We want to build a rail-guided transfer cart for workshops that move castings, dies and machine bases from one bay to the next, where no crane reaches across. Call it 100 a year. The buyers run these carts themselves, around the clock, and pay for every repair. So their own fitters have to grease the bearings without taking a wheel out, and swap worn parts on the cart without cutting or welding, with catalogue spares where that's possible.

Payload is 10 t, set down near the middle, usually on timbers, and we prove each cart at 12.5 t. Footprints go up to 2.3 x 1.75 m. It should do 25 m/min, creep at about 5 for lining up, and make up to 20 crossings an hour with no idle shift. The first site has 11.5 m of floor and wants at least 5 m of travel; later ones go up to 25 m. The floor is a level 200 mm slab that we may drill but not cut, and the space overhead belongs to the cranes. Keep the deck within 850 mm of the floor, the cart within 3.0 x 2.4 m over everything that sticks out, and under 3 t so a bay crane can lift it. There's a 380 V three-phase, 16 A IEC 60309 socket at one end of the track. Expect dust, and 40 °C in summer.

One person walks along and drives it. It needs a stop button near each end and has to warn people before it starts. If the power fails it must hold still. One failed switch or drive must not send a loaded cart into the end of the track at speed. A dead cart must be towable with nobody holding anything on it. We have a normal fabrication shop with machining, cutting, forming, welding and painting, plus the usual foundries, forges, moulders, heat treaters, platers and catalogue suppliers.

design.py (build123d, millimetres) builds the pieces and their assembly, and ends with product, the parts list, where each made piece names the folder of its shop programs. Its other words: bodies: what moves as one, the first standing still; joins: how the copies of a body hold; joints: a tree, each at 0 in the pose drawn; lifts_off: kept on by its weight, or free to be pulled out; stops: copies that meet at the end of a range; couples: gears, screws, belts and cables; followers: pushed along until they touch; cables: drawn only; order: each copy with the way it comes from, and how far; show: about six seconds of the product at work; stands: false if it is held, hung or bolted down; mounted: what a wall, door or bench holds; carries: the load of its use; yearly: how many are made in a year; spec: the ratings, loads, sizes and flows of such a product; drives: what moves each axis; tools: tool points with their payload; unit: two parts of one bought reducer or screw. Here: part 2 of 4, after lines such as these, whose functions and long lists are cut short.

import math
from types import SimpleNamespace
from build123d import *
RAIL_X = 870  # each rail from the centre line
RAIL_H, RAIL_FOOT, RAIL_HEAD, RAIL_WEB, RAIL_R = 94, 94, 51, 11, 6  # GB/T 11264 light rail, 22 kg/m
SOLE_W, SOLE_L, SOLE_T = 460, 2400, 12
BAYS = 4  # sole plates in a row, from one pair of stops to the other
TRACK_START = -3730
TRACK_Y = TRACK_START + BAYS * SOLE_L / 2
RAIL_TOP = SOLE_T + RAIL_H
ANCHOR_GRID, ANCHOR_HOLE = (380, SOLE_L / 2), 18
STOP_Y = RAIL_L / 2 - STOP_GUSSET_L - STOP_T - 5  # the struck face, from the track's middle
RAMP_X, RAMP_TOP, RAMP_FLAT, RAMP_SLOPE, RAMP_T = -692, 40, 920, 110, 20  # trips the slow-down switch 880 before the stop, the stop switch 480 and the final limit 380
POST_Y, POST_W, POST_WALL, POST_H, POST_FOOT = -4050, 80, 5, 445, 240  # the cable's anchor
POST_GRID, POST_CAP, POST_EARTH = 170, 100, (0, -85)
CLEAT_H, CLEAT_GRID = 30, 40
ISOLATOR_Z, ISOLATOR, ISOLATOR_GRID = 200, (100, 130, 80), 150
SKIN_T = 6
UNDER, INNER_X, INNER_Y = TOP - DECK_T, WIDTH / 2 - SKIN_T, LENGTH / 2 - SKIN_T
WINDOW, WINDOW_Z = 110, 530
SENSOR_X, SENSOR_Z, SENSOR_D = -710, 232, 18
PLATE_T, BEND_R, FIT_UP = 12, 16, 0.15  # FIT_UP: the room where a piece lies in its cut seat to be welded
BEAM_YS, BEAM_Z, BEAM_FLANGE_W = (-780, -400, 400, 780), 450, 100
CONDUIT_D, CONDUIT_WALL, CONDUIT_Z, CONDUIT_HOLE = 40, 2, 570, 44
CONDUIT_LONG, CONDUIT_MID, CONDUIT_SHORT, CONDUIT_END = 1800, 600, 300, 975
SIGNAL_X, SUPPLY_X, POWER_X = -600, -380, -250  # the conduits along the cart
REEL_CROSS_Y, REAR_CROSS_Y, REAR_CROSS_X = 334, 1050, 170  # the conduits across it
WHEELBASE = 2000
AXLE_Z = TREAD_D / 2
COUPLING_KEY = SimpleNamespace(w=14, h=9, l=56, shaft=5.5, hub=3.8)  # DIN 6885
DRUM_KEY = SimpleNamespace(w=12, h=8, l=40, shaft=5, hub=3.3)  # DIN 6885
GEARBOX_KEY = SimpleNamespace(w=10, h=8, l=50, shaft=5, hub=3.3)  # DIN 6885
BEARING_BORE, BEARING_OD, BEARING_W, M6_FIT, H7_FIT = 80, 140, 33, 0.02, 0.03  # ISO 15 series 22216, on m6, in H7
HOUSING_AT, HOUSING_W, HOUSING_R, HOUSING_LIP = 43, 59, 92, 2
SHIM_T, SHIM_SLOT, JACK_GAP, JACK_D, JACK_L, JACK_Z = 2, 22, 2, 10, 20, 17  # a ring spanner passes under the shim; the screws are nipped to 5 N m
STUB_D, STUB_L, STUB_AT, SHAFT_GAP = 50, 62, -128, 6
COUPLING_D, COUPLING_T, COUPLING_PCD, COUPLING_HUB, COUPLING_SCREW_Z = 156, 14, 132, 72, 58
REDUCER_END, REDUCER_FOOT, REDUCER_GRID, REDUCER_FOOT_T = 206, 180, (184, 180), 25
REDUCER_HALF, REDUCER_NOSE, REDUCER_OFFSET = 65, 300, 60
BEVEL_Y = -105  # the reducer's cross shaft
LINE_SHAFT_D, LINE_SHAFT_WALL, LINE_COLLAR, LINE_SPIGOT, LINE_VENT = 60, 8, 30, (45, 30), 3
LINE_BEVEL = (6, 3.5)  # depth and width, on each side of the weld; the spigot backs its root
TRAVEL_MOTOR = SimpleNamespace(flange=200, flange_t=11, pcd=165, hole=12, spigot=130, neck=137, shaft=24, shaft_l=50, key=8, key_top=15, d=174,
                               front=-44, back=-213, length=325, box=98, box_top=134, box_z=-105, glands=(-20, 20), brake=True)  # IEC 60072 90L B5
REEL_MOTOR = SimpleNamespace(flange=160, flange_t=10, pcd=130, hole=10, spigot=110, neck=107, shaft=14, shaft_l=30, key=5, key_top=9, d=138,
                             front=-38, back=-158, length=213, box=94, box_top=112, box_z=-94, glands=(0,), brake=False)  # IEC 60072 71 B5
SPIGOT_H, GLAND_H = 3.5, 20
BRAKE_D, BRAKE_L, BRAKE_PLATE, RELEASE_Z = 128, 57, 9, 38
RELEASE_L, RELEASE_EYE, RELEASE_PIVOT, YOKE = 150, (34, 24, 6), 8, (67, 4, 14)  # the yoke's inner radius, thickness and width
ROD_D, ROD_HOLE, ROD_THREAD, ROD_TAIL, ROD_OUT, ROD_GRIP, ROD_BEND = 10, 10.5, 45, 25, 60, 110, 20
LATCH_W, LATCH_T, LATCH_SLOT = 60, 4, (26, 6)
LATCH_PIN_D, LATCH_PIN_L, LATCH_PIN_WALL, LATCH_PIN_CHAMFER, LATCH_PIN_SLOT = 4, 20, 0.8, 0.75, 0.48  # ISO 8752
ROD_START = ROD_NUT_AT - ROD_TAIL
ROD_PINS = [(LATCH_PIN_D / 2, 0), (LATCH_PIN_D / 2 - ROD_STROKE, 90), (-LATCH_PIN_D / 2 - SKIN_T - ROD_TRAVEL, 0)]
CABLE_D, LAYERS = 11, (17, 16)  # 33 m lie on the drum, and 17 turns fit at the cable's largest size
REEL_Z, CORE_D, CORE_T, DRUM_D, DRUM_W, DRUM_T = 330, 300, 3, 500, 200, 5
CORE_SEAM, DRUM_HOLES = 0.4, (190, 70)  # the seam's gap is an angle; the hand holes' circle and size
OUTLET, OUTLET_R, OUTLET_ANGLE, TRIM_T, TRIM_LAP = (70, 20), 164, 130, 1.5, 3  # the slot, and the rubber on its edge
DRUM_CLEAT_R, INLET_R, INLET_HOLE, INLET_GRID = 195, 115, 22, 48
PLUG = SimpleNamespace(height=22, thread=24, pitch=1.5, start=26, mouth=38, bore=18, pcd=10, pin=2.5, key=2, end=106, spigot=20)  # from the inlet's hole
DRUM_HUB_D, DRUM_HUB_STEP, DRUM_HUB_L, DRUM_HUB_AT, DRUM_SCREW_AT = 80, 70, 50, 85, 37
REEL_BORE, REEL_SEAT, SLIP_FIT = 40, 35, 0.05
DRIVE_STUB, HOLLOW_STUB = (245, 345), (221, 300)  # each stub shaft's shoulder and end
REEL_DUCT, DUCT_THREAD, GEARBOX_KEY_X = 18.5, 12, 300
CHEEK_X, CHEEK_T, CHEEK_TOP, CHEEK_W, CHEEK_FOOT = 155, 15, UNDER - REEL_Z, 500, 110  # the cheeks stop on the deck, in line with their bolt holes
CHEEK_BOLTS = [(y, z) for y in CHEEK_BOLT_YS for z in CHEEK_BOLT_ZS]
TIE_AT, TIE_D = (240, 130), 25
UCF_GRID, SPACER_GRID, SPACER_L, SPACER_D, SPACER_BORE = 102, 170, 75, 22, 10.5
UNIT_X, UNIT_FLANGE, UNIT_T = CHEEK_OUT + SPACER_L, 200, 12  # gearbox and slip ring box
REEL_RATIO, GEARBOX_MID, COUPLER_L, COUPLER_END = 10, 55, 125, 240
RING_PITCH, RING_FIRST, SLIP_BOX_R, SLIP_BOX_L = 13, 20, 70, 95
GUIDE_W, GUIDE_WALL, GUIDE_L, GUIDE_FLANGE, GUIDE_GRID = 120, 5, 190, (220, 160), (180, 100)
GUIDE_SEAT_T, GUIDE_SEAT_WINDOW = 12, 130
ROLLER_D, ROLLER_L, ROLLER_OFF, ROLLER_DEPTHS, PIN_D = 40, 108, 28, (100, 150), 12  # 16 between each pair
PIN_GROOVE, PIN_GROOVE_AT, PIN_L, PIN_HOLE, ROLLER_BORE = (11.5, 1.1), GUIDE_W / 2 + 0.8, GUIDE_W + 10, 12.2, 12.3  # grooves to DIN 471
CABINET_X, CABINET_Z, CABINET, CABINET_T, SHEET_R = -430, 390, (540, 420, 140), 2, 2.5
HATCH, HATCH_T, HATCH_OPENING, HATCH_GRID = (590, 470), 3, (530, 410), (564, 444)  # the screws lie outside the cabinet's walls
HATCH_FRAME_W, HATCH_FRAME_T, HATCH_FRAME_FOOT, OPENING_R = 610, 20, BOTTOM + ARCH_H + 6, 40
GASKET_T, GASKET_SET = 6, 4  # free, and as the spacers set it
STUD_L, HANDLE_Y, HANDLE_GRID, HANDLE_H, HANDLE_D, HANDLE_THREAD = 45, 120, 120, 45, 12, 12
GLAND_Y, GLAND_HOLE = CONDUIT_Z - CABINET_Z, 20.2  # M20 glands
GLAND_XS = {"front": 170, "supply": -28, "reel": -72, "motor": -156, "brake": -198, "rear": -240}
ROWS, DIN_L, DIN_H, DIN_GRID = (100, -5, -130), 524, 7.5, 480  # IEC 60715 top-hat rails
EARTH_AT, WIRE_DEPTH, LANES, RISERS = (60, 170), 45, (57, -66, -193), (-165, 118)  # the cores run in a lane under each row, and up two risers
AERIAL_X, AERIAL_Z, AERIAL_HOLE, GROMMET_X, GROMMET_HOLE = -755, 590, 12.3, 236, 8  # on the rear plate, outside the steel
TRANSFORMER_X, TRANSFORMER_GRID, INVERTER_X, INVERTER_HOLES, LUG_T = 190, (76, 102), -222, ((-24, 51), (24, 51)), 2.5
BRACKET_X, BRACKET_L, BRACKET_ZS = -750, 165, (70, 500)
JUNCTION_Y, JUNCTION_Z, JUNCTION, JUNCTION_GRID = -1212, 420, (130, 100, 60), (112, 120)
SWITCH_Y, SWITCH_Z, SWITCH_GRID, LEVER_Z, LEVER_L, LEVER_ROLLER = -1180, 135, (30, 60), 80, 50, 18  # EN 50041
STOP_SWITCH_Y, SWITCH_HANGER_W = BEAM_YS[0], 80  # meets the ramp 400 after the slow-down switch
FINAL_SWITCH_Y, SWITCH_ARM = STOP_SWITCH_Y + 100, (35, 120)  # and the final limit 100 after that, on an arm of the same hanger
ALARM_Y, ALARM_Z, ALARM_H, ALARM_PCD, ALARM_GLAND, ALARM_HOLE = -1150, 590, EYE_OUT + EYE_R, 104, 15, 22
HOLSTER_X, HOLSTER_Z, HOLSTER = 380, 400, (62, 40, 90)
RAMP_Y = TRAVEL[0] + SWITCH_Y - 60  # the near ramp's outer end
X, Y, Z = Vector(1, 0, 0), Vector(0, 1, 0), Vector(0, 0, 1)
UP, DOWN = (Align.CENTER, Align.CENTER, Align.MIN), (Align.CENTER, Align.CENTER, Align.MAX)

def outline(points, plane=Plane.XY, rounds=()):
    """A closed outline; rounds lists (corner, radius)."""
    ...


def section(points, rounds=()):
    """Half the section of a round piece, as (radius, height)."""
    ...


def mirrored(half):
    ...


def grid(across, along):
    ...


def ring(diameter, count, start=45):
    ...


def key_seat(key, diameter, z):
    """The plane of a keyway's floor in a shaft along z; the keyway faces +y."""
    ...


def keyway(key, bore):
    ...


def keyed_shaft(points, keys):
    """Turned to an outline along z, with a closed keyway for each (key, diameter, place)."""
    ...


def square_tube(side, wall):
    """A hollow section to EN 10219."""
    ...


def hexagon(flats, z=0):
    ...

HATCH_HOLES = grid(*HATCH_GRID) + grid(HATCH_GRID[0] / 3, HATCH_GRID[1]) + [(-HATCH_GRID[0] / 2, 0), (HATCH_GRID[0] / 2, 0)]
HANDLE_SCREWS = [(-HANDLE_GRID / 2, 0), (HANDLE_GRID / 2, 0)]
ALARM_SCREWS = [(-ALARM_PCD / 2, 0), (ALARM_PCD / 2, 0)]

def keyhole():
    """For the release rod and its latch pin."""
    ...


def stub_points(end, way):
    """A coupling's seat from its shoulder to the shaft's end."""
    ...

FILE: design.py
def line_stub_points():
    """Spigot, collar and the coupling's seat; the tube's end is at 0."""
    r, spigot, length, (depth, width) = LINE_SHAFT_D / 2, (LINE_SPIGOT[0] - SLIP_FIT) / 2, LINE_SPIGOT[1], LINE_BEVEL
    return [(spigot - 1, -length), (spigot, 1 - length), (spigot, 0), (r - depth, 0), (r, width), (r, LINE_COLLAR - 1), (r - 1, LINE_COLLAR), *stub_points(LINE_COLLAR + STUB_L, 1)]


LINE_STUB_KEY = (COUPLING_KEY, STUB_D, LINE_COLLAR + STUB_L / 2)


def make_line_stub():
    return keyed_shaft(line_stub_points(), [LINE_STUB_KEY])


def coupling_boss(points):
    """With its keyway and set screw hole; points are the rim's outside, from the plain hub and back to it."""
    bore, r, start = STUB_D / 2, COUPLING_HUB / 2, SHAFT_GAP / 2
    with BuildPart() as boss:
        revolve(section([(bore, start), (r, start), *points, (r, start + STUB_L), (bore + 1, start + STUB_L), (bore, start + STUB_L - 1)]), Axis.Z)
        extrude(keyway(COUPLING_KEY, STUB_D), start + STUB_L, mode=Mode.SUBTRACT)
        with Locations(Plane((0, 0, COUPLING_SCREW_Z), X, -Y)):
            Cylinder(8 / 2, COUPLING_HUB, align=UP, mode=Mode.SUBTRACT)
    return boss.part


def make_coupling_hub():
    """The flexible half's crowned hub, on the line shaft's stub."""
    r = COUPLING_HUB / 2
    return coupling_boss([(r, 20), (43, 20), (44, 27), (43, 34), (r, 34)])


def make_coupling_flange():
    """The rigid half, on the reducer and on the wheel's shaft: the floating line shaft then has one hinge at each end."""
    r, hub = COUPLING_D / 2, COUPLING_HUB / 2
    with BuildPart() as flange:
        add(coupling_boss([(hub, 0), (r, 0), (r, COUPLING_T), (hub, COUPLING_T)]))
        with Locations(ring(COUPLING_PCD, 4)):
            Cylinder(10.5 / 2, COUPLING_T, align=UP, mode=Mode.SUBTRACT)
    return flange.part


def make_coupling_sleeve():
    r, lip = COUPLING_D / 2, COUPLING_HUB / 2 + 0.1
    with BuildPart() as sleeve:
        revolve(section([(44, 0), (r, 0), (r, COUPLING_T), (52, COUPLING_T), (52, 47), (49, 50), (lip, 50), (lip, 44), (44, 44)]), Axis.Z)
        with Locations(ring(COUPLING_PCD, 4)):
            Cylinder(10.5 / 2, COUPLING_T, align=UP, mode=Mode.SUBTRACT)
    return sleeve.part


def make_reducer_case():
    """The output axis is x, the feet are on top and the motor's flange faces -y."""
    motor, nose = TRAVEL_MOTOR, Plane((0, -REDUCER_NOSE, REDUCER_OFFSET), X, Y)
    walls = lambda t: outline([(100 - t, -100 + t), (100 - t, REDUCER_FOOT - REDUCER_FOOT_T - t), (-225 + t, 120 - t), (-225 + t, -70 + t)],
                              Plane.YZ, [(0, 90 - t), (2, 20 - t), (3, 20 - t)])
    with BuildPart() as case:
        extrude(walls(0), REDUCER_HALF, both=True)
        with Locations((0, 0, REDUCER_FOOT)):
            Box(REDUCER_GRID[0] + 46, REDUCER_GRID[1] + 50, REDUCER_FOOT_T, align=DOWN)
            Box(2 * REDUCER_HALF - 10, REDUCER_GRID[1], 2.2 * REDUCER_FOOT_T, align=DOWN)
            with Locations(grid(*REDUCER_GRID)):
                Cylinder(9, REDUCER_FOOT_T, align=DOWN, mode=Mode.SUBTRACT)
        Cylinder(55, 210, rotation=(0, 90, 0))  # output bearings and seals
        with Locations((0, BEVEL_Y, 0)):
            Cylinder(34, 2 * REDUCER_HALF + 16, rotation=(0, 90, 0))
        with Locations(nose):
            Cylinder(motor.flange / 2, 16, align=UP)
            Cone(motor.spigot / 2 + 4, 52, 78, align=UP)
        extrude(walls(8), REDUCER_HALF - 8, both=True, mode=Mode.SUBTRACT)
        Cylinder(30.1, 210, rotation=(0, 90, 0), mode=Mode.SUBTRACT)
        with Locations((0, BEVEL_Y, 0)):
            Cylinder(15.1, 2 * REDUCER_HALF + 6, rotation=(0, 90, 0), mode=Mode.SUBTRACT)
        with Locations(Plane((0, -222, 0), X, Y)):
            Cylinder(12.1, 10, align=UP, mode=Mode.SUBTRACT)
        with Locations(nose):
            Cylinder(motor.spigot / 2, SPIGOT_H + 1, align=UP, mode=Mode.SUBTRACT)
            Cylinder(22.1, 86, align=UP, mode=Mode.SUBTRACT)
            with Locations((0, 0, 58)):
                Cylinder(31.1, 16.2, mode=Mode.SUBTRACT)  # input bearing
            with Locations(ring(motor.pcd, 4)):
                Cylinder(10 / 2, 16, align=UP, mode=Mode.SUBTRACT)
    return case.part


def make_reducer_output():
    end, r = REDUCER_END, (STUB_D + M6_FIT) / 2
    with BuildPart() as output:
        revolve(section([(0, -end), (r - 1, -end), (r, 1 - end), (r, STUB_L - end), (30, STUB_L - end), (30, 14), (85, 14),
                         (85, 54), (30, 54), (30, end - STUB_L), (r, end - STUB_L), (r, end - 1), (r - 1, end), (0, end)]), Axis.Z)
        with BuildSketch(*[key_seat(COUPLING_KEY, STUB_D, side * (end - STUB_L / 2)) for side in (-1, 1)]):
            SlotOverall(COUPLING_KEY.l, COUPLING_KEY.w)
        extrude(amount=COUPLING_KEY.h, mode=Mode.SUBTRACT)
    return output.part


def make_reducer_cross_shaft():
    end = REDUCER_HALF + 2
    with BuildPart() as shaft:
        revolve(section([(0, -end), (15, -end), (15, -36), (54, -36), (54, -18.5), (36, -12.5), (15, -12.5),
                         (15, 12), (19.5, 12), (19.5, 56), (15, 56), (15, end), (0, end)]), Axis.Z)
    return shaft.part


def make_reducer_bevel_shaft():
    with BuildPart() as shaft:
        revolve(section([(0, 36), (12, 36), (18, 54), (18, 62), (12, 62), (12, 84), (50, 84), (50, 108), (12, 108), (12, 116), (0, 116)]), Axis.Z)
    return shaft.part


def make_reducer_input():
    motor = TRAVEL_MOTOR
    with BuildPart() as shaft:
        revolve(section([(motor.shaft / 2, 5), (22, 5), (22, 50), (31, 50), (31, 66), (22, 66), (22, 84), (9.5, 84),
                         (9.5, 113), (0, 113), (0, motor.shaft_l + 4), (motor.shaft / 2, motor.shaft_l + 4)]), Axis.Z)
        Box(motor.key, motor.key_top + 0.3, motor.shaft_l, align=(Align.CENTER, Align.MIN, Align.MIN), mode=Mode.SUBTRACT)
    return shaft.part


def motor_glands(m):
    """Where the cables enter a motor's terminal box."""
    return [Plane((-m.box / 2 - GLAND_H, m.box_top - 24, m.box_z + z), Y, -X) for z in m.glands]


def motor_housing(m):
    with BuildPart() as housing:
        with BuildSketch(Plane.XY.offset(m.back)):
            Circle(0.44 * m.d)
            with PolarLocations(0.45 * m.d, 28):
                Rectangle(0.09 * m.d, 3)
        extrude(amount=m.front - m.back)
        Cylinder(m.neck / 2, -m.front, align=DOWN)
        Cylinder(m.flange / 2, m.flange_t, align=DOWN)
        Cylinder(m.spigot / 2, SPIGOT_H, align=UP)
        with Locations(ring(m.pcd, 4)):
            Cylinder(m.hole / 2, m.flange_t, align=DOWN, mode=Mode.SUBTRACT)
        with Locations((0, m.box_top, m.box_z)):
            Box(m.box, m.box_top - 0.35 * m.d, m.box, align=(Align.CENTER, Align.MAX, Align.CENTER))
            Box(m.box + 4, 8, m.box + 4, align=(Align.CENTER, Align.MAX, Align.CENTER))
        with Locations(motor_glands(m)):
            Cylinder(12, GLAND_H, align=DOWN)
            Cylinder(CABLE_D / 2 + 0.3, GLAND_H, align=DOWN, mode=Mode.SUBTRACT)
        with Locations((0, 0, m.front - 3)):
            Cylinder(0.39 * m.d, m.front - m.back - 17, align=DOWN, mode=Mode.SUBTRACT)
        Cylinder(m.shaft / 2 + 0.1, 2 * m.length, mode=Mode.SUBTRACT)
    return housing.part


def motor_stator(m):
    r, bore, top, low = 0.39 * m.d, 0.24 * m.d, m.front - 4, m.back + 18
    with BuildPart() as stator:
        revolve(section([(bore, top - 18), (bore + 4, top - 18), (bore + 4, top), (r - 5, top), (r - 5, top - 18), (r, top - 18),
                         (r, low + 18), (r - 5, low + 18), (r - 5, low), (bore + 4, low), (bore + 4, low + 18), (bore, low + 18)]), Axis.Z)
    return stator.part


def motor_rotor(m):
    r, core, top, low, tail = m.shaft / 2, 0.24 * m.d - 0.4, m.front - 22, m.back + 36, 14 - m.length
    with BuildPart() as rotor:
        revolve(section([(0, m.shaft_l), (r - 1, m.shaft_l), (r, m.shaft_l - 1), (r, top), (core, top), (core, low),
                         (r, low), (r, tail + 24), (r + 6, tail + 24), (r + 6, tail), (0, tail)]), Axis.Z)
        with Locations((0, 0, m.shaft_l / 2 + 2)):
            Box(m.key, m.key_top, m.shaft_l - 12, align=(Align.CENTER, Align.MIN, Align.CENTER))
        with Locations((0, 0, tail + 12)):
            with PolarLocations(0.23 * m.d, 7):
                Box(0.32 * m.d, 3, 20)  # fan
    return rotor.part


def motor_cowl(m):
    with BuildPart() as cowl:
        revolve(section([(0, -m.length), (m.d / 2, -m.length), (m.d / 2, m.back), (m.d / 2 - 3, m.back), (m.d / 2 - 3, 3 - m.length), (0, 3 - m.length)], [(1, 8), (4, 5)]), Axis.Z)
        with Locations((0, 0, -m.length)):
            with PolarLocations(0.26 * m.d, 16):
                Box(0.26 * m.d, 0.035 * m.d, 3, align=UP, mode=Mode.SUBTRACT)  # air grille
        if m.brake:
            with Locations((0, -m.d / 2, m.back)):
                Box(12, 12, RELEASE_Z + 15, align=DOWN, mode=Mode.SUBTRACT)  # for the release lever
    return cowl.part


def make_brake_magnet():
    """Mounting flange, three sleeves, armature and coil body, from the motor's rear shield."""
    r, bore = BRAKE_D / 2, TRAVEL_MOTOR.shaft / 2 + 6
    with BuildPart() as magnet:
        revolve(section([(bore, 0), (r, 0), (r, BRAKE_PLATE), (bore, BRAKE_PLATE)]), Axis.Z)
        with Locations(ring(BRAKE_D - 14, 3)):
            Cylinder(5, BRAKE_L / 2, align=UP)
        revolve(section([(bore, 2 * BRAKE_PLATE), (r, 2 * BRAKE_PLATE), (r, BRAKE_L - 2), (r - 2, BRAKE_L), (bore, BRAKE_L)]), Axis.Z)
        with Locations([Plane((side * r, 0, RELEASE_Z), Y, side * X) for side in (-1, 1)]):
            Cylinder(RELEASE_PIVOT / 2 + 0.05, 10, align=DOWN, mode=Mode.SUBTRACT)
        with Locations((0, -r - 5, RELEASE_Z + YOKE[2] / 2)):
            Box(20, 14, 10, align=UP)  # the switch that the release lever rests on
    return magnet.part


def make_release_lever():
    """A yoke on two pivots along z, and an arm along x with a slotted eye."""
    (inner, t, width), (length, height, eye_t) = YOKE, RELEASE_EYE
    with BuildPart() as lever:
        with BuildSketch(Plane.XZ):
            Circle(inner + t)
            Circle(inner, mode=Mode.SUBTRACT)
            with Locations((-RELEASE_PIVOT, 0)):
                Rectangle(BRAKE_D, 2 * BRAKE_D, align=(Align.MAX, Align.CENTER), mode=Mode.SUBTRACT)
        extrude(amount=width / 2, both=True)
        with Locations([Plane((0, 0, side * (inner + t / 2)), X, side * Z) for side in (-1, 1)]):
            Cylinder(RELEASE_PIVOT / 2, 13, align=DOWN)
        with Locations(Plane.YZ.offset(inner + t / 2)):
            Cylinder(4, RELEASE_L - length / 2 - inner + 2, align=UP)
        with BuildSketch(Plane.XZ):
            with Locations((RELEASE_L, 0)):
                SlotOverall(length, height)
                SlotOverall(2 * ROD_D, ROD_HOLE, mode=Mode.SUBTRACT)
        extrude(amount=eye_t / 2, both=True)
    return lever.part


def rod_pin(z, angle):
    return Rot(0, 0, angle) * Plane((0, 0, z), Y, X).location


def make_release_rod():
    """Threaded M10 at its inner end; its outer end is bent down as a handle."""
    start = (0, 0, ROD_START)
    with BuildPart() as rod:
        with BuildLine():
            FilletPolyline(start, (0, 0, ROD_OUT), (0, -ROD_GRIP, ROD_OUT), radius=ROD_BEND)
        with BuildSketch(Plane(start)):
            Circle(ROD_D / 2)
        sweep()
        chamfer([edge for face in rod.faces().filter_by(GeomType.PLANE) for edge in face.edges()], 1)
        with Locations([rod_pin(*pin) for pin in ROD_PINS]):
            Cylinder(LATCH_PIN_D / 2, 2 * ROD_D, mode=Mode.SUBTRACT)
    return rod.part


def make_latch_pin():
    """Its slot lies in the line of the load."""
    with BuildPart() as pin:
        with Locations((0, 0, -LATCH_PIN_L / 2)):
            Cylinder(LATCH_PIN_D / 2, LATCH_PIN_L)
            chamfer(pin.edges().filter_by(GeomType.CIRCLE), LATCH_PIN_CHAMFER, 0.5 * LATCH_PIN_WALL)
            Cylinder(LATCH_PIN_D / 2 - LATCH_PIN_WALL, LATCH_PIN_L, mode=Mode.SUBTRACT)
        with Locations((0, -LATCH_PIN_D / 2, -LATCH_PIN_L / 2)):
            Box(LATCH_PIN_SLOT, LATCH_PIN_D, LATCH_PIN_L, mode=Mode.SUBTRACT)
    return pin.part


def make_latch_plate():
    """Lies on the rear plate's keyhole. Its level slot is the detent: the brake's springs draw the latch pin into it."""
    with BuildPart() as plate:
        with BuildSketch():
            RectangleRounded(LATCH_W, LATCH_W, 6)
            add(keyhole(), mode=Mode.SUBTRACT)
            SlotOverall(*LATCH_SLOT, mode=Mode.SUBTRACT)
        extrude(amount=LATCH_T)
    return plate.part


def make_brake_disc():
    with BuildPart() as disc:
        with Locations((0, 0, BRAKE_PLATE)):
            Cylinder(BRAKE_D / 2 - 14, BRAKE_PLATE, align=UP)
            Cylinder(TRAVEL_MOTOR.shaft / 2 + 5, 20, align=UP)
        Cylinder(TRAVEL_MOTOR.shaft / 2, BRAKE_L, align=UP, mode=Mode.SUBTRACT)
    return disc.part


# Cable reel


def make_drum_core():
    """The seam is at -y."""
    r = CORE_D / 2
    wall = [(r - CORE_T, -DRUM_W / 2), (r, -DRUM_W / 2), (r, DRUM_W / 2), (r - CORE_T, DRUM_W / 2)]
    with BuildPart() as core:
        revolve(outline(wall, Plane.XZ.rotated((0, 0, CORE_SEAM / 2 - 90))), Axis.Z, 360 - CORE_SEAM)
    return core.part


OUTLET_AT = Rot(0, 0, OUTLET_ANGLE + 90) * Pos(0, -OUTLET_R, 0)  # its x runs along the cable, toward the inner end
CLEAT_SCREWS, INLET_SCREWS = [(-CLEAT_GRID / 2, 0), (CLEAT_GRID / 2, 0)], [(0, -INLET_GRID / 2), (0, INLET_GRID / 2)]


def outlet(grow=0, z=0):
    """The cable's slot in the inlet flange."""
    with BuildSketch(Plane.XY.offset(z)) as sketch:
        with Locations(OUTLET_AT):
            SlotOverall(OUTLET[0] + 2 * grow, OUTLET[1] + 2 * grow)
    return sketch.sketch


def make_edge_trim():
    """Lines that slot."""
    with BuildPart() as trim:
        extrude(outlet(), DRUM_T)
        for z in (-TRIM_T, DRUM_T):
            extrude(outlet(TRIM_LAP, z), TRIM_T)
        extrude(outlet(-TRIM_T, -TRIM_T), DRUM_T + 2 * TRIM_T, mode=Mode.SUBTRACT)
    return trim.part


def drum_flange(hand_holes):
    with BuildPart() as flange:
        with BuildSketch():
            Circle(DRUM_D / 2)
            Circle(DRUM_HUB_STEP / 2 + FIT_UP, mode=Mode.SUBTRACT)
            with Locations(ring(DRUM_HOLES[0], 4, 0)[:hand_holes]):
                Circle(DRUM_HOLES[1] / 2, mode=Mode.SUBTRACT)
        extrude(amount=DRUM_T)
    return flange.part


def make_drum_flange():
    return drum_flange(hand_holes=4)


def make_inlet_flange():
    """The left flange. Cleat and plug pass below the cheek as the drum turns, and are undone there."""
    with BuildPart() as flange:
        add(drum_flange(hand_holes=3))
        with BuildSketch():
            add(outlet())
            with Locations((-DRUM_CLEAT_R, 0)):
                with Locations(CLEAT_SCREWS):
                    Circle(6 / 2)
            with Locations((0, -INLET_R)):
                Circle(INLET_HOLE / 2)
                with Locations(INLET_SCREWS):
                    Circle(5 / 2)
        extrude(amount=DRUM_T, mode=Mode.SUBTRACT)
    return flange.part


PLUG_AXIS = Plane((0, 0, PLUG.height), Y, -X)


def make_drum_inlet():
    """An angled panel inlet with four pins and a key; its tail leaves through the flange."""
    with BuildPart() as inlet:
        with BuildSketch():
            SlotOverall(INLET_GRID + 16, 30, rotation=90)
            with Locations(INLET_SCREWS):
                Circle(5.5 / 2, mode=Mode.SUBTRACT)
        extrude(amount=4)
        Cylinder(14, PLUG.height + 15, align=UP)
        fillet(inlet.edges().group_by(Axis.Z)[-1], 2)
        Cylinder(INLET_HOLE / 2 - 0.5, PLUG.spigot, align=DOWN)
        Cylinder(CABLE_D / 2 + 0.3, PLUG.spigot, align=DOWN, mode=Mode.SUBTRACT)
        with Locations(PLUG_AXIS):
            Cylinder(PLUG.thread / 2, PLUG.mouth, align=UP)
        with BuildSketch(PLUG_AXIS.offset(PLUG.start)):
            add(plug_insert(0))
        extrude(amount=PLUG.mouth - PLUG.start, mode=Mode.SUBTRACT)
    return inlet.part


def plug_insert(play):
    """The room between the inlet's shroud, key and pins."""
    with BuildSketch() as sketch:
        Circle(PLUG.bore / 2 - play)
        with Locations(ring(PLUG.pcd, 4)):
            Circle(PLUG.pin / 2, mode=Mode.SUBTRACT)
        with Locations((0, PLUG.bore / 2)):
            Rectangle(PLUG.key + 2 * play, 2 * PLUG.key + 2 * play, mode=Mode.SUBTRACT)
    return sketch.sketch


def make_drum_plug():
    """Has the sockets, since the supply comes from this side."""
    thread, nose = PLUG.thread / 2, PLUG.end - 14
    with BuildPart() as plug:
        revolve(section([(0, PLUG.mouth), (thread, PLUG.mouth), (thread, PLUG.start), (16, PLUG.start), (16, PLUG.mouth + 6), (14, PLUG.mouth + 6), (14, nose - 4),
                         (11, nose), (11, PLUG.end - 3), (8, PLUG.end), (CABLE_D / 2 + 0.3, PLUG.end), (CABLE_D / 2 + 0.3, nose), (0, nose)]), Axis.Z)
        with BuildSketch(Plane.XY.offset(PLUG.mouth)):
            add(plug_insert(0.2))
        extrude(amount=PLUG.start + 1 - PLUG.mouth)
    return plug.part


def drum_hub_points():
    step, r, shoulder = DRUM_HUB_STEP / 2, DRUM_HUB_D / 2, DRUM_W / 2 + DRUM_T - DRUM_HUB_AT
    return [(step - 1, 0), (step, 1), (step, shoulder), (r, shoulder), (r, DRUM_HUB_L - 1), (r - 1, DRUM_HUB_L)]


def make_drum_hub():
    bore = REEL_BORE / 2
    with BuildPart() as hub:
        revolve(section([*drum_hub_points(), (bore + 1, DRUM_HUB_L), (bore, DRUM_HUB_L - 1), (bore, 1), (bore + 1, 0)]), Axis.Z)
        extrude(keyway(DRUM_KEY, REEL_BORE), DRUM_HUB_L, mode=Mode.SUBTRACT)
        with Locations(Plane((0, 0, DRUM_SCREW_AT), X, -Y)):
            Cylinder(8 / 2, DRUM_HUB_D, align=UP, mode=Mode.SUBTRACT)
    return hub.part


CABLE_PITCH = (DRUM_W - CABLE_D) / (LAYERS[0] - 1)
LAYER_R = [CORE_D / 2 + CABLE_D / 2, CORE_D / 2 + 1.4 * CABLE_D]
FIRST_TURN = -(LAYERS[0] - 1) * CABLE_PITCH / 2


def make_cable_coil():
    with BuildPart() as coil:
        with BuildSketch(Plane.XZ):
            for k, (r, turns) in enumerate(zip(LAYER_R, LAYERS)):
                first = FIRST_TURN + k * CABLE_PITCH / 2
                with Locations([(r, first + j * CABLE_PITCH) for j in range(turns)]):
                    Circle(CABLE_D / 2)
                with Locations((r + 2, first)):
                    Rectangle(4 + k * CABLE_D, (turns - 1) * CABLE_PITCH, align=(Align.MAX, Align.MIN))
        revolve(axis=Axis.Z)
        with Locations(Plane((0, 0, -DRUM_W / 2), -X, -Z)):
            add(make_edge_trim(), mode=Mode.SUBTRACT)  # the first turn rides over it
    return coil.part


def reel_stub_points(shoulder, end):
    r, seat = (REEL_BORE - SLIP_FIT) / 2, (REEL_SEAT - SLIP_FIT) / 2
    return [(r - 1, DRUM_HUB_AT), (r, DRUM_HUB_AT + 1), (r, shoulder - 1), (r - 1, shoulder), (seat, shoulder), (seat, end - 1), (seat - 1, end)]


REEL_KEYS = [(DRUM_KEY, REEL_BORE, DRUM_HUB_AT + DRUM_HUB_L / 2), (GEARBOX_KEY, REEL_SEAT, GEARBOX_KEY_X)]


def make_drive_stub():
    return keyed_shaft(reel_stub_points(*DRIVE_STUB), REEL_KEYS)


def make_hollow_stub():
    with BuildPart() as stub:
        add(keyed_shaft(reel_stub_points(*HOLLOW_STUB), REEL_KEYS[:1]))
        with Locations(Plane.XY.offset(HOLLOW_STUB[1])):
            CounterSinkHole(REEL_DUCT / 2, REEL_DUCT / 2 + 2, counter_sink_angle=90)  # the tail's way to the slip rings
        with Locations((0, 0, DRUM_HUB_AT)):
            Cylinder(20 / 2, DUCT_THREAD, align=UP, mode=Mode.SUBTRACT)  # M20 x 1.5, for the gland that grips the drum's fixed tail
    return stub.part


TIE_HOLES = [(-TIE_AT[0], TIE_AT[1]), TIE_AT]


def make_reel_cheek():
    half = [(CHEEK_FOOT, -CHEEK_FOOT), (CHEEK_W / 2 + 20, TIE_AT[1] - 20), (CHEEK_W / 2 + 20, CHEEK_TOP)]
    with BuildPart() as cheek:
        with BuildSketch():
            add(outline(mirrored(half), rounds=[(k, 20) for k in range(6)]))
            Circle(REEL_BORE / 2 + 10, mode=Mode.SUBTRACT)
            for d, places in ((14, grid(UCF_GRID, UCF_GRID)), (10, grid(SPACER_GRID, SPACER_GRID)), (12, CHEEK_BOLTS), (13.5, TIE_HOLES)):
                with Locations(places):
                    Circle(d / 2, mode=Mode.SUBTRACT)
        extrude(amount=CHEEK_T)
    return cheek.part


TIE_THREAD = 22


def make_tie_rod():
    with BuildPart() as rod:
        Cylinder(TIE_D / 2, 2 * CHEEK_X)
        chamfer(rod.edges().filter_by(GeomType.CIRCLE), 1)
        with Locations(Plane.XY.offset(CHEEK_X), Plane.YX.offset(CHEEK_X)):
            Cylinder(12 / 2, TIE_THREAD, align=DOWN, mode=Mode.SUBTRACT)
            Cylinder(10.2 / 2, TIE_THREAD + 6, align=DOWN, mode=Mode.SUBTRACT)
    return rod.part


def make_reel_spacer():
    with BuildPart() as spacer:
        Cylinder(SPACER_D / 2, SPACER_L, align=UP)
        chamfer(spacer.edges().filter_by(GeomType.CIRCLE), 0.5)
        Cylinder(SPACER_BORE / 2, SPACER_L, align=UP, mode=Mode.SUBTRACT)
    return spacer.part


def make_flange_bearing_housing():
    with BuildPart() as housing:
        with BuildSketch():
            RectangleRounded(130, 130, 14)
            with Locations(grid(UCF_GRID, UCF_GRID)):
                Circle(8, mode=Mode.SUBTRACT)
        extrude(amount=16)
        with Locations((0, 0, 16)):
            Cone(49.5, 46, 20, align=UP)
        revolve(section([(0, 0), (46, 0), (46, 6), (38, 10.5), (26, 10.5), (26, 31.5), (38, 31.5), (38, 36), (0, 36)]), Axis.Z, mode=Mode.SUBTRACT)
    return housing.part


GRUB_L = 6
GRUBS = [Rot(0, 0, a) * Pos((REEL_BORE - SLIP_FIT) / 2 + GRUB_L, 0, 43) * Rot(0, 90, 0) for a in (-150, -30)]


def make_flange_bearing_insert():
    with BuildPart() as insert:
        with Locations((0, 0, 2)):
            Cylinder(25.9, 49, align=UP)
        chamfer(insert.edges().filter_by(GeomType.CIRCLE), 0.6)
        Cylinder(REEL_BORE / 2, 60, align=UP, mode=Mode.SUBTRACT)
        with Locations(GRUBS):
            Cylinder(8 / 2, 20, mode=Mode.SUBTRACT)
    return insert.part


def unit_flange():
    with BuildSketch() as sketch:
        RectangleRounded(UNIT_FLANGE, UNIT_FLANGE, 15)
        with Locations(grid(SPACER_GRID, SPACER_GRID)):
            Circle(11 / 2, mode=Mode.SUBTRACT)
    return sketch.sketch


def make_gearbox_case():
    neck = Plane((0, 0, GEARBOX_MID), Y, X)
    with BuildPart() as case:
        extrude(unit_flange(), UNIT_T)
        Cylinder(90, 100, align=UP)
        fillet(case.edges().group_by(Axis.Z)[-1], 10)
        with Locations(neck):
            Cylinder(32, COUPLER_END - COUPLER_L, align=UP)
        with Locations(neck.offset(COUPLER_END - COUPLER_L)):
            Cylinder(REEL_MOTOR.flange / 2, 10, align=DOWN)
        with Locations((0, 0, UNIT_T)):
            Cylinder(83, 78, align=UP, mode=Mode.SUBTRACT)
        Cylinder(25.1, 100, align=UP, mode=Mode.SUBTRACT)
        with Locations(neck):
            Cylinder(10.1, COUPLER_END, align=UP, mode=Mode.SUBTRACT)
        with Locations(neck.offset(103)):
            Cylinder(21.1, 14.2, mode=Mode.SUBTRACT)  # pinion bearing
    return case.part


def make_gearbox_output():
    bore = REEL_SEAT / 2
    with BuildPart() as output:
        revolve(section([(bore + 1, 0), (25, 0), (25, 30), (80, 30), (80, GEARBOX_MID - 10.5),
                         (58, GEARBOX_MID - 8.5), (58, 42), (25, 42), (25, 100), (bore, 100), (bore, 1)]), Axis.Z)
        extrude(keyway(GEARBOX_KEY, REEL_SEAT), 100, mode=Mode.SUBTRACT)
    return output.part


def make_coupler_guard():
    m = REEL_MOTOR
    with BuildPart() as guard:
        revolve(section([(m.spigot / 2, 0), (m.flange / 2, 0), (m.flange / 2, COUPLER_L), (m.flange / 2 - 5, COUPLER_L),
                         (m.flange / 2 - 5, 14), (30, 14), (30, SPIGOT_H + 1), (m.spigot / 2, SPIGOT_H + 1)]), Axis.Z)
        with Locations(ring(m.pcd, 4)):
            Cylinder(8 / 2, 14, align=UP, mode=Mode.SUBTRACT)
        with Locations((0, 0, COUPLER_L / 2)):
            with PolarLocations(m.flange / 2, 18):
                Box(16, 10, 70, mode=Mode.SUBTRACT)  # cooling slots
    return guard.part


def make_backstop():
    with BuildPart() as backstop:
        revolve(section([(16.05, 6), (30, 6), (30, 20), (16.05, 20)]), Axis.Z)
    return backstop.part


def make_induction_wheel():
    m = REEL_MOTOR
    with BuildPart() as wheel:
        revolve(section([(m.shaft / 2, 4), (20, 4), (20, 5.9), (16, 5.9), (16, 20.1), (20, 20.1), (20, 44),
                         (66, 44), (66, 56), (0, 56), (0, m.shaft_l + 3), (m.shaft / 2, m.shaft_l + 3)]), Axis.Z)
        with Locations((0, 0, 44)):
            with PolarLocations(45, 18):
                Box(40, 3, 20, align=DOWN)  # cooling fins
        Box(m.key, m.key_top + 0.3, m.shaft_l, align=(Align.CENTER, Align.MIN, Align.MIN), mode=Mode.SUBTRACT)
    return wheel.part


def make_magnet_disc():
    """Eight magnets on their back iron, with the gearbox's pinion on the same shaft."""
    with BuildPart() as disc:
        revolve(section([(0, 68), (62, 68), (62, 76), (10, 76), (10, COUPLER_END - 110), (21, COUPLER_END - 110), (21, COUPLER_END - 96),
                         (10, COUPLER_END - 96), (10, COUPLER_END - 80), (8, COUPLER_END - 58), (0, COUPLER_END - 58)]), Axis.Z)
        with BuildSketch(Plane.XY.offset(68)):
            with PolarLocations(45, 8):
                Trapezoid(36, 28, 72, rotation=90)
        extrude(amount=-11.2)  # leaves an air gap of 0.8
    return disc.part


SLIP_GLAND = Plane((0, SLIP_BOX_R + GLAND_H, SLIP_BOX_L / 2), X, Y)
SLIP_END, SLIP_SCREW_Z = HOLLOW_STUB[1] - UNIT_X + 20, (HOLLOW_STUB[0] + 2 - UNIT_X) / 2


def make_slip_ring_box():
    with BuildPart() as box:
        extrude(unit_flange(), UNIT_T)
        Cylinder(SLIP_BOX_R, SLIP_BOX_L, align=UP)
        fillet(box.edges().group_by(Axis.Z)[-1], 8)
        with Locations(SLIP_GLAND):
            Cylinder(12, GLAND_H + 2, align=DOWN)
            Cylinder(CABLE_D / 2 + 0.3, GLAND_H + 4, align=DOWN, mode=Mode.SUBTRACT)
        with Locations((0, 0, UNIT_T)):
            Cylinder(SLIP_BOX_R - 3, SLIP_BOX_L - UNIT_T - 4, align=UP, mode=Mode.SUBTRACT)
        Cylinder(28.1, UNIT_T, align=UP, mode=Mode.SUBTRACT)
    return box.part


def make_slip_ring_rotor():
    collar = HOLLOW_STUB[0] + 2 - UNIT_X
    with BuildPart() as rotor:
        revolve(section([(REEL_SEAT / 2, collar), (28, collar), (28, SLIP_END), (0, SLIP_END), (0, SLIP_END - 5), (REEL_SEAT / 2, SLIP_END - 5)]), Axis.Z)
        with Locations(Plane((0, 0, SLIP_SCREW_Z), X, -Y)):
            Cylinder(8 / 2, 30, align=UP, mode=Mode.SUBTRACT)
    return rotor.part


def make_slip_ring():
    with BuildPart() as band:
        Cylinder(34, 9)
        Cylinder(28, 9, mode=Mode.SUBTRACT)
    return band.part

def make_carbon_brush():
    with BuildPart() as brush:
        with BuildSketch():
            Rectangle(20, SLIP_BOX_R, align=(Align.CENTER, Align.MAX))
            Circle(SLIP_BOX_R - 3, mode=Mode.INTERSECT)
            Circle(34.02, mode=Mode.SUBTRACT)
        extrude(amount=4, both=True)
    return brush.part


# Each roller's pin: a point on the guide's wall, and the way out of that wall
ROLLER_PINS = [((side * ROLLER_OFF, GUIDE_W / 2, ROLLER_DEPTHS[0]), Y) for side in (-1, 1)] + [((GUIDE_W / 2, side * ROLLER_OFF, ROLLER_DEPTHS[1]), X) for side in (-1, 1)]


def make_guide_tube():
    with BuildPart() as guide:
        extrude(square_tube(GUIDE_W, GUIDE_WALL), GUIDE_L)
        with Locations([Plane(point, Z, way) for point, way in ROLLER_PINS]):
            Cylinder(PIN_HOLE / 2, GUIDE_W, align=DOWN, mode=Mode.SUBTRACT)
    return guide.part


def guide_frame(window, hole, t):
    with BuildPart() as frame:
        with BuildSketch():
            RectangleRounded(*GUIDE_FLANGE, 10)
            RectangleRounded(window, window, GUIDE_WALL, mode=Mode.SUBTRACT)
            with Locations(grid(*GUIDE_GRID)):
                Circle(hole / 2, mode=Mode.SUBTRACT)
        extrude(amount=t)
    return frame.part


def make_guide_flange():
    return guide_frame(WINDOW, 9, SKIN_T)


def make_guide_seat():
    return guide_frame(GUIDE_SEAT_WINDOW, 8, GUIDE_SEAT_T)


def make_guide_roller():
    with BuildPart() as roller:
        Cylinder(ROLLER_D / 2, ROLLER_L)
        chamfer(roller.edges().filter_by(GeomType.CIRCLE), 1)
        Cylinder(ROLLER_BORE / 2, ROLLER_L, mode=Mode.SUBTRACT)
    return roller.part


def make_roller_pin():
    with BuildPart() as pin:
        Cylinder(PIN_D / 2, PIN_L)
        chamfer(pin.edges().filter_by(GeomType.CIRCLE), 0.5)
        with BuildSketch(Plane.XZ):
            with Locations([(PIN_GROOVE[0] / 2, side * (PIN_GROOVE_AT + PIN_GROOVE[1] / 2)) for side in (-1, 1)]):
                Rectangle(1, PIN_GROOVE[1], align=(Align.MIN, Align.CENTER))
        revolve(axis=Axis.Z, mode=Mode.SUBTRACT)
    return pin.part


def make_circlip():
    inner = PIN_GROOVE[0] / 2
    with BuildPart() as clip:
        with BuildSketch():
            with Locations((0, 0.4)):
                Circle(inner + 1.4)
            with Locations((0, -0.6 * inner)):
                Rectangle(10, inner + 3, align=(Align.CENTER, Align.MAX))
            Circle(inner + 3.3, mode=Mode.INTERSECT)
            Circle(inner, mode=Mode.SUBTRACT)
            Rectangle(3.3, 20, align=(Align.CENTER, Align.MAX), mode=Mode.SUBTRACT)
        extrude(amount=1)
    return clip.part


# Electrics


DIN_SCREWS = [(x, y) for y in ROWS for x in (-DIN_GRID / 2, DIN_GRID / 2)]
LUG_SCREWS = [(place + x, ROWS[1] + y) for place, holes in ((TRANSFORMER_X, grid(*TRANSFORMER_GRID)), (INVERTER_X, INVERTER_HOLES)) for x, y in holes]
BACK_HOLES = [(GLAND_HOLE, [(x, GLAND_Y) for x in GLAND_XS.values()]), (5.5, DIN_SCREWS + LUG_SCREWS), (8.4, [EARTH_AT])]


def make_cabinet():
    """A channel. Its origin is the middle of the back's inner face, and it opens toward +z."""
    w, h, d, t = CABINET[0] / 2, CABINET[1], CABINET[2], CABINET_T
    points = mirrored([(w, 0), (w, d), (w + t, d), (w + t, -t)])
    rounds = [(0, SHEET_R), (7, SHEET_R), (3, SHEET_R + t), (4, SHEET_R + t)]
    with BuildPart() as cabinet:
        extrude(outline(points, Plane.XZ, rounds), h / 2, both=True)
        for diameter, places in BACK_HOLES:
            with Locations(places):
                Cylinder(diameter / 2, 2 * d, mode=Mode.SUBTRACT)
    return cabinet.part


def cabinet_end(aerial):
    w, d = CABINET[0] / 2 + CABINET_T, CABINET[2]
    with BuildPart() as end:
        with BuildSketch():
            add(outline(mirrored([(w, -CABINET_T), (w, d)]), rounds=[(0, SHEET_R + CABINET_T), (3, SHEET_R + CABINET_T)]))
            if aerial:
                with Locations((GROMMET_X, WIRE_DEPTH)):
                    Circle(GROMMET_HOLE / 2, mode=Mode.SUBTRACT)
        extrude(amount=CABINET_T)
    return end.part


def make_cabinet_roof():
    return cabinet_end(aerial=False)


def make_cabinet_floor():
    return cabinet_end(aerial=True)


def make_hatch_frame():
    """Its origin is the middle of the opening. The hatch's screws and studs pass through it."""
    with BuildPart() as frame:
        with BuildSketch():
            add(outline(mirrored([(HATCH_FRAME_W / 2, HATCH_FRAME_FOOT - CABINET_Z), (HATCH_FRAME_W / 2, UNDER - CABINET_Z)]), rounds=[(0, 20), (3, 20)]))
            RectangleRounded(*HATCH_OPENING, OPENING_R, mode=Mode.SUBTRACT)
            with Locations(HATCH_HOLES):
                Circle(7 / 2, mode=Mode.SUBTRACT)
        extrude(amount=HATCH_FRAME_T)
    return frame.part


def hatch_outline(hole):
    with BuildSketch() as sketch:
        RectangleRounded(*HATCH, 20)
        with Locations(HATCH_HOLES):
            Circle(hole / 2, mode=Mode.SUBTRACT)
    return sketch.sketch


def make_hatch():
    """While its screws are out it hangs on two studs: screws that are tightened into the rear plate from inside, through its frame."""
    with BuildPart() as hatch:
        extrude(hatch_outline(6.6), HATCH_T)
        with Locations([(x, HANDLE_Y + y) for x, y in HANDLE_SCREWS]):
            Cylinder(6.6 / 2, HATCH_T, align=UP, mode=Mode.SUBTRACT)
    return hatch.part


def make_hatch_handle():
    half, top = HANDLE_GRID / 2, HANDLE_H - HANDLE_D / 2
    with BuildPart() as handle:
        with BuildLine(Plane.XZ):
            FilletPolyline((-half, 0), (-half, top), (half, top), (half, 0), radius=18)
        with BuildSketch():
            with Locations((-half, 0)):
                Circle(HANDLE_D / 2)
        sweep()
        with Locations(HANDLE_SCREWS):
            Cylinder(6 / 2, HANDLE_THREAD, align=UP, mode=Mode.SUBTRACT)
    return handle.part


def make_hatch_gasket():
    with BuildPart() as gasket:
        with BuildSketch():
            add(hatch_outline(WASHERS[6][1]))  # its holes keep the spacers
            RectangleRounded(*HATCH_OPENING, OPENING_R, mode=Mode.SUBTRACT)
        extrude(amount=GASKET_T)
    return gasket.part


def make_din_rail():
    with BuildPart() as rail:
        extrude(outline(mirrored([(13.5, 0), (13.5, DIN_H - 1), (17.5, DIN_H - 1), (17.5, DIN_H), (12.5, DIN_H), (12.5, 1)]), Plane.YZ), DIN_L / 2, both=True)
        with GridLocations(DIN_GRID, 0, 2, 1):
            Cylinder(5.3 / 2, 4, mode=Mode.SUBTRACT)
    return rail.part


def switchgear(w, h, d, upper, lower, drop=0):
    """Width, height, depth and the names of the terminals; the unit's middle lies drop below its rail's."""
    return SimpleNamespace(w=w, h=h, d=d, drop=drop, terminals={1: upper.split(), -1: lower.split()})


def terminal_strip(w, names):
    return switchgear(w, 48, 48, " ".join(name + "'" for name in names.split()), names)


# Switchgear
TERMINALS = terminal_strip(31, "1 2 3 4 PE")
TRUNK_TERMINALS = terminal_strip(42, "11 12 21 22 +24 0V CLEAR FAST X1 X2")
MAIN_SWITCH = switchgear(54, 82, 70, "1 3 5", "2 4 6")
CONTROL_BREAKER = switchgear(36, 82, 70, "1 3", "2 4")
MOTOR_BREAKER = switchgear(54, 82, 80, "1 3 5 13", "2 4 6 14")
CONTACTOR = switchgear(45, 78, 86, "1 3 5 13 21 A1", "2 4 6 14 22 A2")
RECTIFIER = switchgear(36, 82, 60, "+ -", "~1 ~2")
PHASE_RELAY = switchgear(22.5, 82, 80, "11 14", "L1 L2 L3")
TRANSFORMER = switchgear(96, 86, 95, "L1 L2", "0 36")
SAFETY_RELAY = switchgear(45, 90, 105, "A1 S11 S21 13 14 24 38", "A2 S12 S22 S33 S34")
RECEIVER = switchgear(105, 90, 62, "L N 13 23 33 43 53 61 71", "14 24 34 44 54 62 72 N' ANT")
INVERTER = switchgear(72, 142, 130, "L1 L2 L3 PE +24 0V DI1 DI2 DI3 DI4", "U V W B+ B- 13 14 23 24", drop=28)
RESISTOR = switchgear(90, 48, 60, "", "1 2 T1 T2")


def pole_x(device, side, name):
    names = device.terminals[side]
    return (names.index(name) - (len(names) - 1) / 2) * device.w / len(names)


def make_switchgear(device, lever=False):
    """A unit that clips on a top-hat rail, with a row of screw terminals above and below."""
    w, h, d, middle = device.w, device.h, device.d, -device.drop
    profile = mirrored([(h / 2, 2.5), (h / 2, WIRE_DEPTH + 10), (h / 4, WIRE_DEPTH + 10), (h / 4, d + 10)])
    with BuildPart() as unit:
        extrude(outline([(middle + y, z) for y, z in profile], Plane.YZ), w / 2, both=True)
        Box(w, 35, DIN_H, align=UP, mode=Mode.SUBTRACT)
        if lever:
            with Locations((0, 4, d + 10)):
                Box(w - 8, 8, 9, align=UP)
        for side, names in device.terminals.items():
            for name in names:
                x, bore = pole_x(device, side, name), min(w / len(names) - 2, 7) / 2
                with Locations(Plane((x, middle + side * h / 2, WIRE_DEPTH), X, side * Y)):
                    Cylinder(bore, 8, align=DOWN, mode=Mode.SUBTRACT)
                with Locations((x, middle + side * (h / 2 - 6), WIRE_DEPTH + 10)):
                    Cylinder(bore, 3, align=DOWN, mode=Mode.SUBTRACT)
    return unit.part


def screwed_down(device, holes):
    """A unit that is too heavy for its clip alone when the cart strikes a stop has a lug at each of these holes."""
    with BuildPart() as unit:
        add(make_switchgear(device))
        with BuildSketch():
            with Locations(holes):
                RectangleRounded(20, 14, 2)
                Circle(5.5 / 2, mode=Mode.SUBTRACT)
            with Locations([(x, y - math.copysign(12, y)) for x, y in holes]):
                Rectangle(20, 14)
        extrude(amount=LUG_T)
    return unit.part


def make_transformer():
    return screwed_down(TRANSFORMER, grid(*TRANSFORMER_GRID))


def make_inverter():
    return screwed_down(INVERTER, INVERTER_HOLES)


def make_gland():
    with BuildPart() as gland:
        revolve(section([(0, -9), (10, -9), (10, 0), (12, 0), (12, 20), (8, 27), (0, 27)]), Axis.Z)
        extrude(hexagon(25), 16)
        Cylinder(CABLE_D / 2 + 0.3, 60, mode=Mode.SUBTRACT)
    return gland.part


def make_panel_nut(d, flats, t):
    with BuildPart() as nut:
        extrude(hexagon(flats), t)
        Cylinder(d / 2, t, align=UP, mode=Mode.SUBTRACT)
    return nut.part


def make_aerial():
    with BuildPart() as aerial:
        revolve(section([(0, -10), (6, -10), (6, 0), (10, 0), (10, 12), (6, 22), (4, 90), (0, 90)]), Axis.Z)
    return aerial.part


def make_grommet():
    r, t = GROMMET_HOLE / 2, CABINET_T
    with BuildPart() as grommet:
        revolve(section([(2.5, 1.5), (r + 1.5, 1.5), (r + 1.5, 0), (r, 0), (r, -t), (r + 1.5, -t), (r + 1.5, -t - 1.5), (2.5, -t - 1.5)], [(1, 0.6), (6, 0.6)]), Axis.Z)
    return grommet.part


def make_earth_lug():
    with BuildPart() as lug:
        Cylinder(8, 1, align=UP)
        with Locations((-8, 0, 0)):
            Box(18, 6, 1, align=UP)
        with Locations((-17, 0, 2.5)):
            Cylinder(2.5, 10, rotation=(0, 90, 0))
        Cylinder(8.4 / 2, 1, align=UP, mode=Mode.SUBTRACT)
    return lug.part


JUNCTION_SCREWS = [(x, y) for x, y in grid(*JUNCTION_GRID) if x * y > 0]
SWITCH_SCREWS = [(x, y) for x, y in grid(*SWITCH_GRID) if x * y > 0]
JUNCTION_GLANDS = {"alarm": (-35, Y), "button": (0, Y), "trunk": (35, Y), "sensor": (-15, -Y), "slow": (15, -Y), "stop": (45, -Y), "override": (30, X), "final": (-30, X)}


def make_switch_bracket():
    with BuildPart() as bracket:
        with BuildSketch() as sketch:
            with Locations((-INNER_Y, BRACKET_ZS[0])):
                Rectangle(BRACKET_L, BRACKET_ZS[1] - BRACKET_ZS[0], align=(Align.MIN, Align.MIN))
            fillet(sketch.vertices().group_by(Axis.X)[-1], 10)
            with Locations([(JUNCTION_Y + x, JUNCTION_Z + y) for x, y in JUNCTION_SCREWS] + [(SWITCH_Y + x, SWITCH_Z + y) for x, y in SWITCH_SCREWS]):
                Circle(5 / 2, mode=Mode.SUBTRACT)
        extrude(amount=SKIN_T)
    return bracket.part


def make_switch_hanger():
    """Hangs under a cross beam, in the bracket's plane, with the stop switch and the final limit."""
    near, far, tip = STOP_SWITCH_Y - SWITCH_HANGER_W / 2, STOP_SWITCH_Y + SWITCH_HANGER_W / 2, FINAL_SWITCH_Y + SWITCH_ARM[0]
    low, arm, top = BRACKET_ZS[0], BRACKET_ZS[0] + SWITCH_ARM[1], BEAM_Z - PLATE_T
    with BuildPart() as hanger:
        with BuildSketch():
            add(outline([(near, low), (tip, low), (tip, arm), (far, arm), (far, top), (near, top)], rounds=[(k, 10) for k in range(4)]))
            with Locations([(place + x, SWITCH_Z + y) for place in (STOP_SWITCH_Y, FINAL_SWITCH_Y) for x, y in SWITCH_SCREWS]):
                Circle(5 / 2, mode=Mode.SUBTRACT)
        extrude(amount=SKIN_T)
    return hanger.part


def junction_gland(name):
    place, way = JUNCTION_GLANDS[name]
    wall, along = (JUNCTION[1], X) if way.Y else (JUNCTION[0], Y)
    return Plane(way * (wall / 2 + GLAND_H) + along * place + Z * 40, along, way)


def make_junction_box():
    with BuildPart() as box:
        Box(*JUNCTION, align=UP)
        fillet(box.edges().filter_by(Axis.Z), 6)
        Box(JUNCTION[0], JUNCTION_GRID[1] + 16, 4, align=UP)
        with Locations(JUNCTION_SCREWS):
            Cylinder(5.5 / 2, 4, align=UP, mode=Mode.SUBTRACT)
        with Locations((0, 0, 4)):
            Box(JUNCTION[0] - 10, JUNCTION[1] - 8, JUNCTION[2] - 8, align=UP, mode=Mode.SUBTRACT)
        with Locations([junction_gland(name) for name in JUNCTION_GLANDS]):
            Cylinder(10, GLAND_H, align=DOWN)
            Cylinder(CABLE_D / 2 + 0.3, GLAND_H + 5, align=DOWN, mode=Mode.SUBTRACT)
    return box.part


SWITCH_DEPTH, SWITCH_GLAND = 42, Plane((0, 58, 24), X, Y)


def make_limit_switch():
    with BuildPart() as switch:
        Box(42, 76, SWITCH_DEPTH, align=UP)
        fillet(switch.edges().filter_by(Axis.Z), 4)
        with Locations((0, LEVER_Z - SWITCH_Z + 3, 6)):
            Box(34, 34, SWITCH_DEPTH - 6, align=UP)
        with Locations((0, LEVER_Z - SWITCH_Z, SWITCH_DEPTH)):
            Cylinder(4.05, 20, align=DOWN, mode=Mode.SUBTRACT)
        with Locations([(x, y, SWITCH_DEPTH) for x, y in SWITCH_SCREWS]):
            CounterBoreHole(5.3 / 2, 9.5 / 2, SWITCH_DEPTH - 24)
        with Locations(SWITCH_GLAND):
            Cylinder(10, GLAND_H, align=DOWN)
            Cylinder(3.3, GLAND_H, align=DOWN, mode=Mode.SUBTRACT)
    return switch.part


def make_limit_lever():
    roller = RAMP_X - BRACKET_X - SWITCH_DEPTH
    with BuildPart() as lever:
        with BuildSketch(Plane.XY.offset(1)):
            with Locations((0, -LEVER_L / 2)):
                SlotCenterToCenter(LEVER_L, 14, rotation=90)
        extrude(amount=6)
        with Locations((0, 0, 1)):
            Cylinder(4, 20, align=DOWN)
        with Locations((0, -LEVER_L, 1)):
            Cylinder(3, roller, align=UP)
        with Locations((0, -LEVER_L, roller)):
            Cylinder(LEVER_ROLLER / 2, 10)
    return lever.part


def make_alarm():
    with BuildPart() as alarm:
        revolve(section([(0, 0), (ALARM_PCD / 2 + 8, 0), (ALARM_PCD / 2 + 8, 4), (44, 4), (44, 34), (40, 34), (40, ALARM_H), (0, ALARM_H)], [(6, 10)]), Axis.Z)
        with Locations(ALARM_SCREWS):
            Cylinder(5.5 / 2, 4, align=UP, mode=Mode.SUBTRACT)
        with Locations((0, 0, 19)):
            with PolarLocations(44, 10):
                Box(8, 4, 20, mode=Mode.SUBTRACT)  # sound slots
        Cylinder(10, ALARM_GLAND, align=DOWN)
        Cylinder(3.3, 2 * ALARM_GLAND, mode=Mode.SUBTRACT)
    return alarm.part


SENSOR_L, BUTTON_DEPTH = 45, 48


def make_obstacle_sensor():
    with BuildPart() as sensor:
        revolve(section([(0, -SENSOR_L), (SENSOR_D / 2, -SENSOR_L), (SENSOR_D / 2, 0), (12, 0), (12, 6), (8, 8), (7, 7), (0, 7)]), Axis.Z)
    return sensor.part


def make_stop_button():
    with BuildPart() as button:
        revolve(section([(0, -BUTTON_DEPTH), (9, -BUTTON_DEPTH), (9, -16), (11, -16), (11, 0), (15, 0), (15, 11), (9, 11), (9, 20), (20, 20), (20, 36), (0, 36)],
                        [(10, 9)]), Axis.Z)
    return button.part


def make_override_switch():
    with BuildPart() as switch:
        revolve(section([(0, -BUTTON_DEPTH), (9, -BUTTON_DEPTH), (9, -16), (11, -16), (11, 0), (15, 0), (15, 9), (9.5, 9), (9.5, 16), (0, 16)], [(6, 2)]), Axis.Z)
        with Locations((0, 0, 16)):
            Box(2.5, 8, 8, align=DOWN, mode=Mode.SUBTRACT)  # the key is kept by the foreman
    return switch.part


def make_holster():
    w, d, h, t = HOLSTER[0] / 2, HOLSTER[1], HOLSTER[2], CABINET_T
    points = [(w + t, 0), (w + t, d + t), (-w - t, d + t), (-w - t, 0), (-w, 0), (-w, d), (w, d), (w, 0)]
    with BuildPart() as holster:
        extrude(outline(points, Plane.XZ, [(1, SHEET_R + t), (2, SHEET_R + t), (5, SHEET_R), (6, SHEET_R)]), h / 2, both=True)
    return holster.part


def make_remote():
    w, d = HOLSTER[0] - 4, HOLSTER[1] - 10
    with BuildPart() as remote:
        extrude(outline(mirrored([(w / 2, -120), (w / 2, 0), (w / 2 + 8, 0), (w / 2 + 8, 45)]), rounds=[(0, 10), (3, 10), (4, 10), (7, 10)]), d, Z)
        with Locations((0, -55, d)):
            with GridLocations(26, 30, 2, 3):
                Cylinder(8, 3, align=UP)
        with Locations((0, 24, d)):
            Cylinder(13, 10, align=UP)  # stop button
    return remote.part


# Fasteners: across flats, head height and nut height by thread. Every screw in a tapped hole, but for those of covers and earths, goes in with medium thread locker.

HEX = {5: (8, 3.5, 4.7), 6: (10, 4, 5.2), 8: (13, 5.3, 6.8), 10: (16, 6.4, 8.4), 12: (18, 7.5, 10.8), 14: (21, 8.8, 12.8), 16: (24, 10, 14.8), 20: (30, 12.5, 18)}
WASHERS = {6: (6.2, 10, GASKET_SET), 8: (8.4, 15, 0.8), 20: (21, 37, 3)}


def shank(d, length):
    return section([(0, 0), (d / 2, 0), (d / 2, 0.6 - length), (d / 2 - 0.6, -length), (0, -length)])


def make_hex_bolt(d, length):
    with BuildPart() as bolt:
        extrude(hexagon(HEX[d][0]), HEX[d][1])
        revolve(shank(d, length), Axis.Z)
    return bolt.part


def make_socket_screw(d, length, head):
    with BuildPart() as screw:
        Cylinder(head / 2, d, align=UP)
        revolve(shank(d, length), Axis.Z)
        extrude(hexagon(0.8 * d, d), -0.55 * d, mode=Mode.SUBTRACT)
    return screw.part


def make_button_screw(d, length):
    r, h = 0.875 * d, 0.55 * d
    with BuildPart() as screw:
        revolve(section([(0, 0), (r, 0), (r, h / 4), (0.75 * r, 0.75 * h), (0.46 * r, h), (0, h)]), Axis.Z)
        revolve(shank(d, length), Axis.Z)
        extrude(hexagon(d / 2 + 1, h), -2 * h / 3, mode=Mode.SUBTRACT)
    return screw.part


def make_set_screw(d, length):
    with BuildPart() as screw:
        revolve(shank(d, length), Axis.Z)
        extrude(hexagon(d / 2), -0.55 * d, mode=Mode.SUBTRACT)
    return screw.part


def make_nut(d):
    return make_panel_nut(d, HEX[d][0], HEX[d][2])


def make_jack_nut():
    return make_panel_nut(JACK_D, HEX[JACK_D][0], JACK_D / 2)


def make_lock_nut():
    """M10, with its nylon insert."""
    with BuildPart() as nut:
        add(make_nut(10))
        Cylinder(15 / 2, 11.4, align=UP)
        Cylinder(10 / 2, 11.4, align=UP, mode=Mode.SUBTRACT)
    return nut.part


def make_washer(d):
    bore, outside, t = WASHERS[d]
    with BuildPart() as washer:
        Cylinder(outside / 2, t, align=UP)
        Cylinder(bore / 2, t, align=UP, mode=Mode.SUBTRACT)
    return washer.part


def make_floor_anchor():
    with BuildPart() as anchor:
        revolve(section([(0, 0), (8, 0), (8, 54), (7, 55), (0, 55)]), Axis.Z)  # without the 125 that is bonded in the concrete
    return anchor.part


# Places


def at(x, y, z, axis=Z, across=None):
    """A frame with its z along axis; the height is counted from the top of the rails."""
    return Plane((x, y, RAIL_TOP + z), across or (X if axis.Z else Z.cross(axis)), axis).location


def on(frames, points=((0, 0),), z=0, flip=False):
    """Each point in each frame, lifted by z, and turned over if flip."""
    return [frame * Pos(x, y, z) * Rot(0, 180 * flip, 0) for frame in frames for x, y in points]


def spot(frame, x=0, y=0, z=0):
    return (Location(frame) * Pos(x, y, z)).position


def twice(*frames):
    """Each frame, then each again half a turn about the cart's middle."""
    return [Rot(0, 0, turn) * frame for turn in (0, 180) for frame in frames]


SOLES = [at(side * RAIL_X, TRACK_START + (k + 0.5) * SOLE_L, -RAIL_TOP, Z, Y) for side in (1, -1) for k in range(BAYS)]
RAILS = [at(side * RAIL_X, TRACK_Y, -RAIL_H) for side in (1, -1)]
STOPS = [at(side * RAIL_X, TRACK_Y + end * STOP_Y, -RAIL_H, end * Y) for end in (-1, 1) for side in (1, -1)]
RAMPS = [Pos(0, TRACK_Y, 0) * frame for frame in twice(at(RAMP_X - RAMP_T / 2, RAMP_Y - TRACK_Y, -RAIL_H, X))]
POST = at(0, POST_Y, -RAIL_H)
CLEAT = POST * Pos(0, 0, POST_H + PLATE_T)
ISOLATOR_AT = at(0, POST_Y - POST_W / 2, ISOLATOR_Z - RAIL_H, -Y)
ANCHORS = on(SOLES, grid(*ANCHOR_GRID[::-1])) + on([POST], grid(POST_GRID, POST_GRID), -SOLE_T)

CONDUITS = [(at(x, CONDUIT_END - length / 2, CONDUIT_Z, Y), length) for x, length in ((SIGNAL_X, CONDUIT_LONG), (POWER_X, CONDUIT_SHORT), (SUPPLY_X, CONDUIT_MID))]
CONDUITS += [(at(x, y, CONDUIT_Z, X), CONDUIT_MID) for x, y in ((0, REEL_CROSS_Y), (REAR_CROSS_X, REAR_CROSS_Y))]
BUSHES = [frame * Rot(0, turn, 0) * Pos(0, 0, length / 2) for frame, length in CONDUITS for turn in (0, 180)]

WHEELS = [at(side * RAIL_X, end * WHEELBASE / 2, AXLE_Z, side * X) for end in (-1, 1) for side in (1, -1)]
SIDES = [wheel * Rot(0, turn, 0) for wheel in WHEELS for turn in (0, 180)]  # outer, then inner, for each wheel
HOUSINGS = on(SIDES, z=HOUSING_AT)
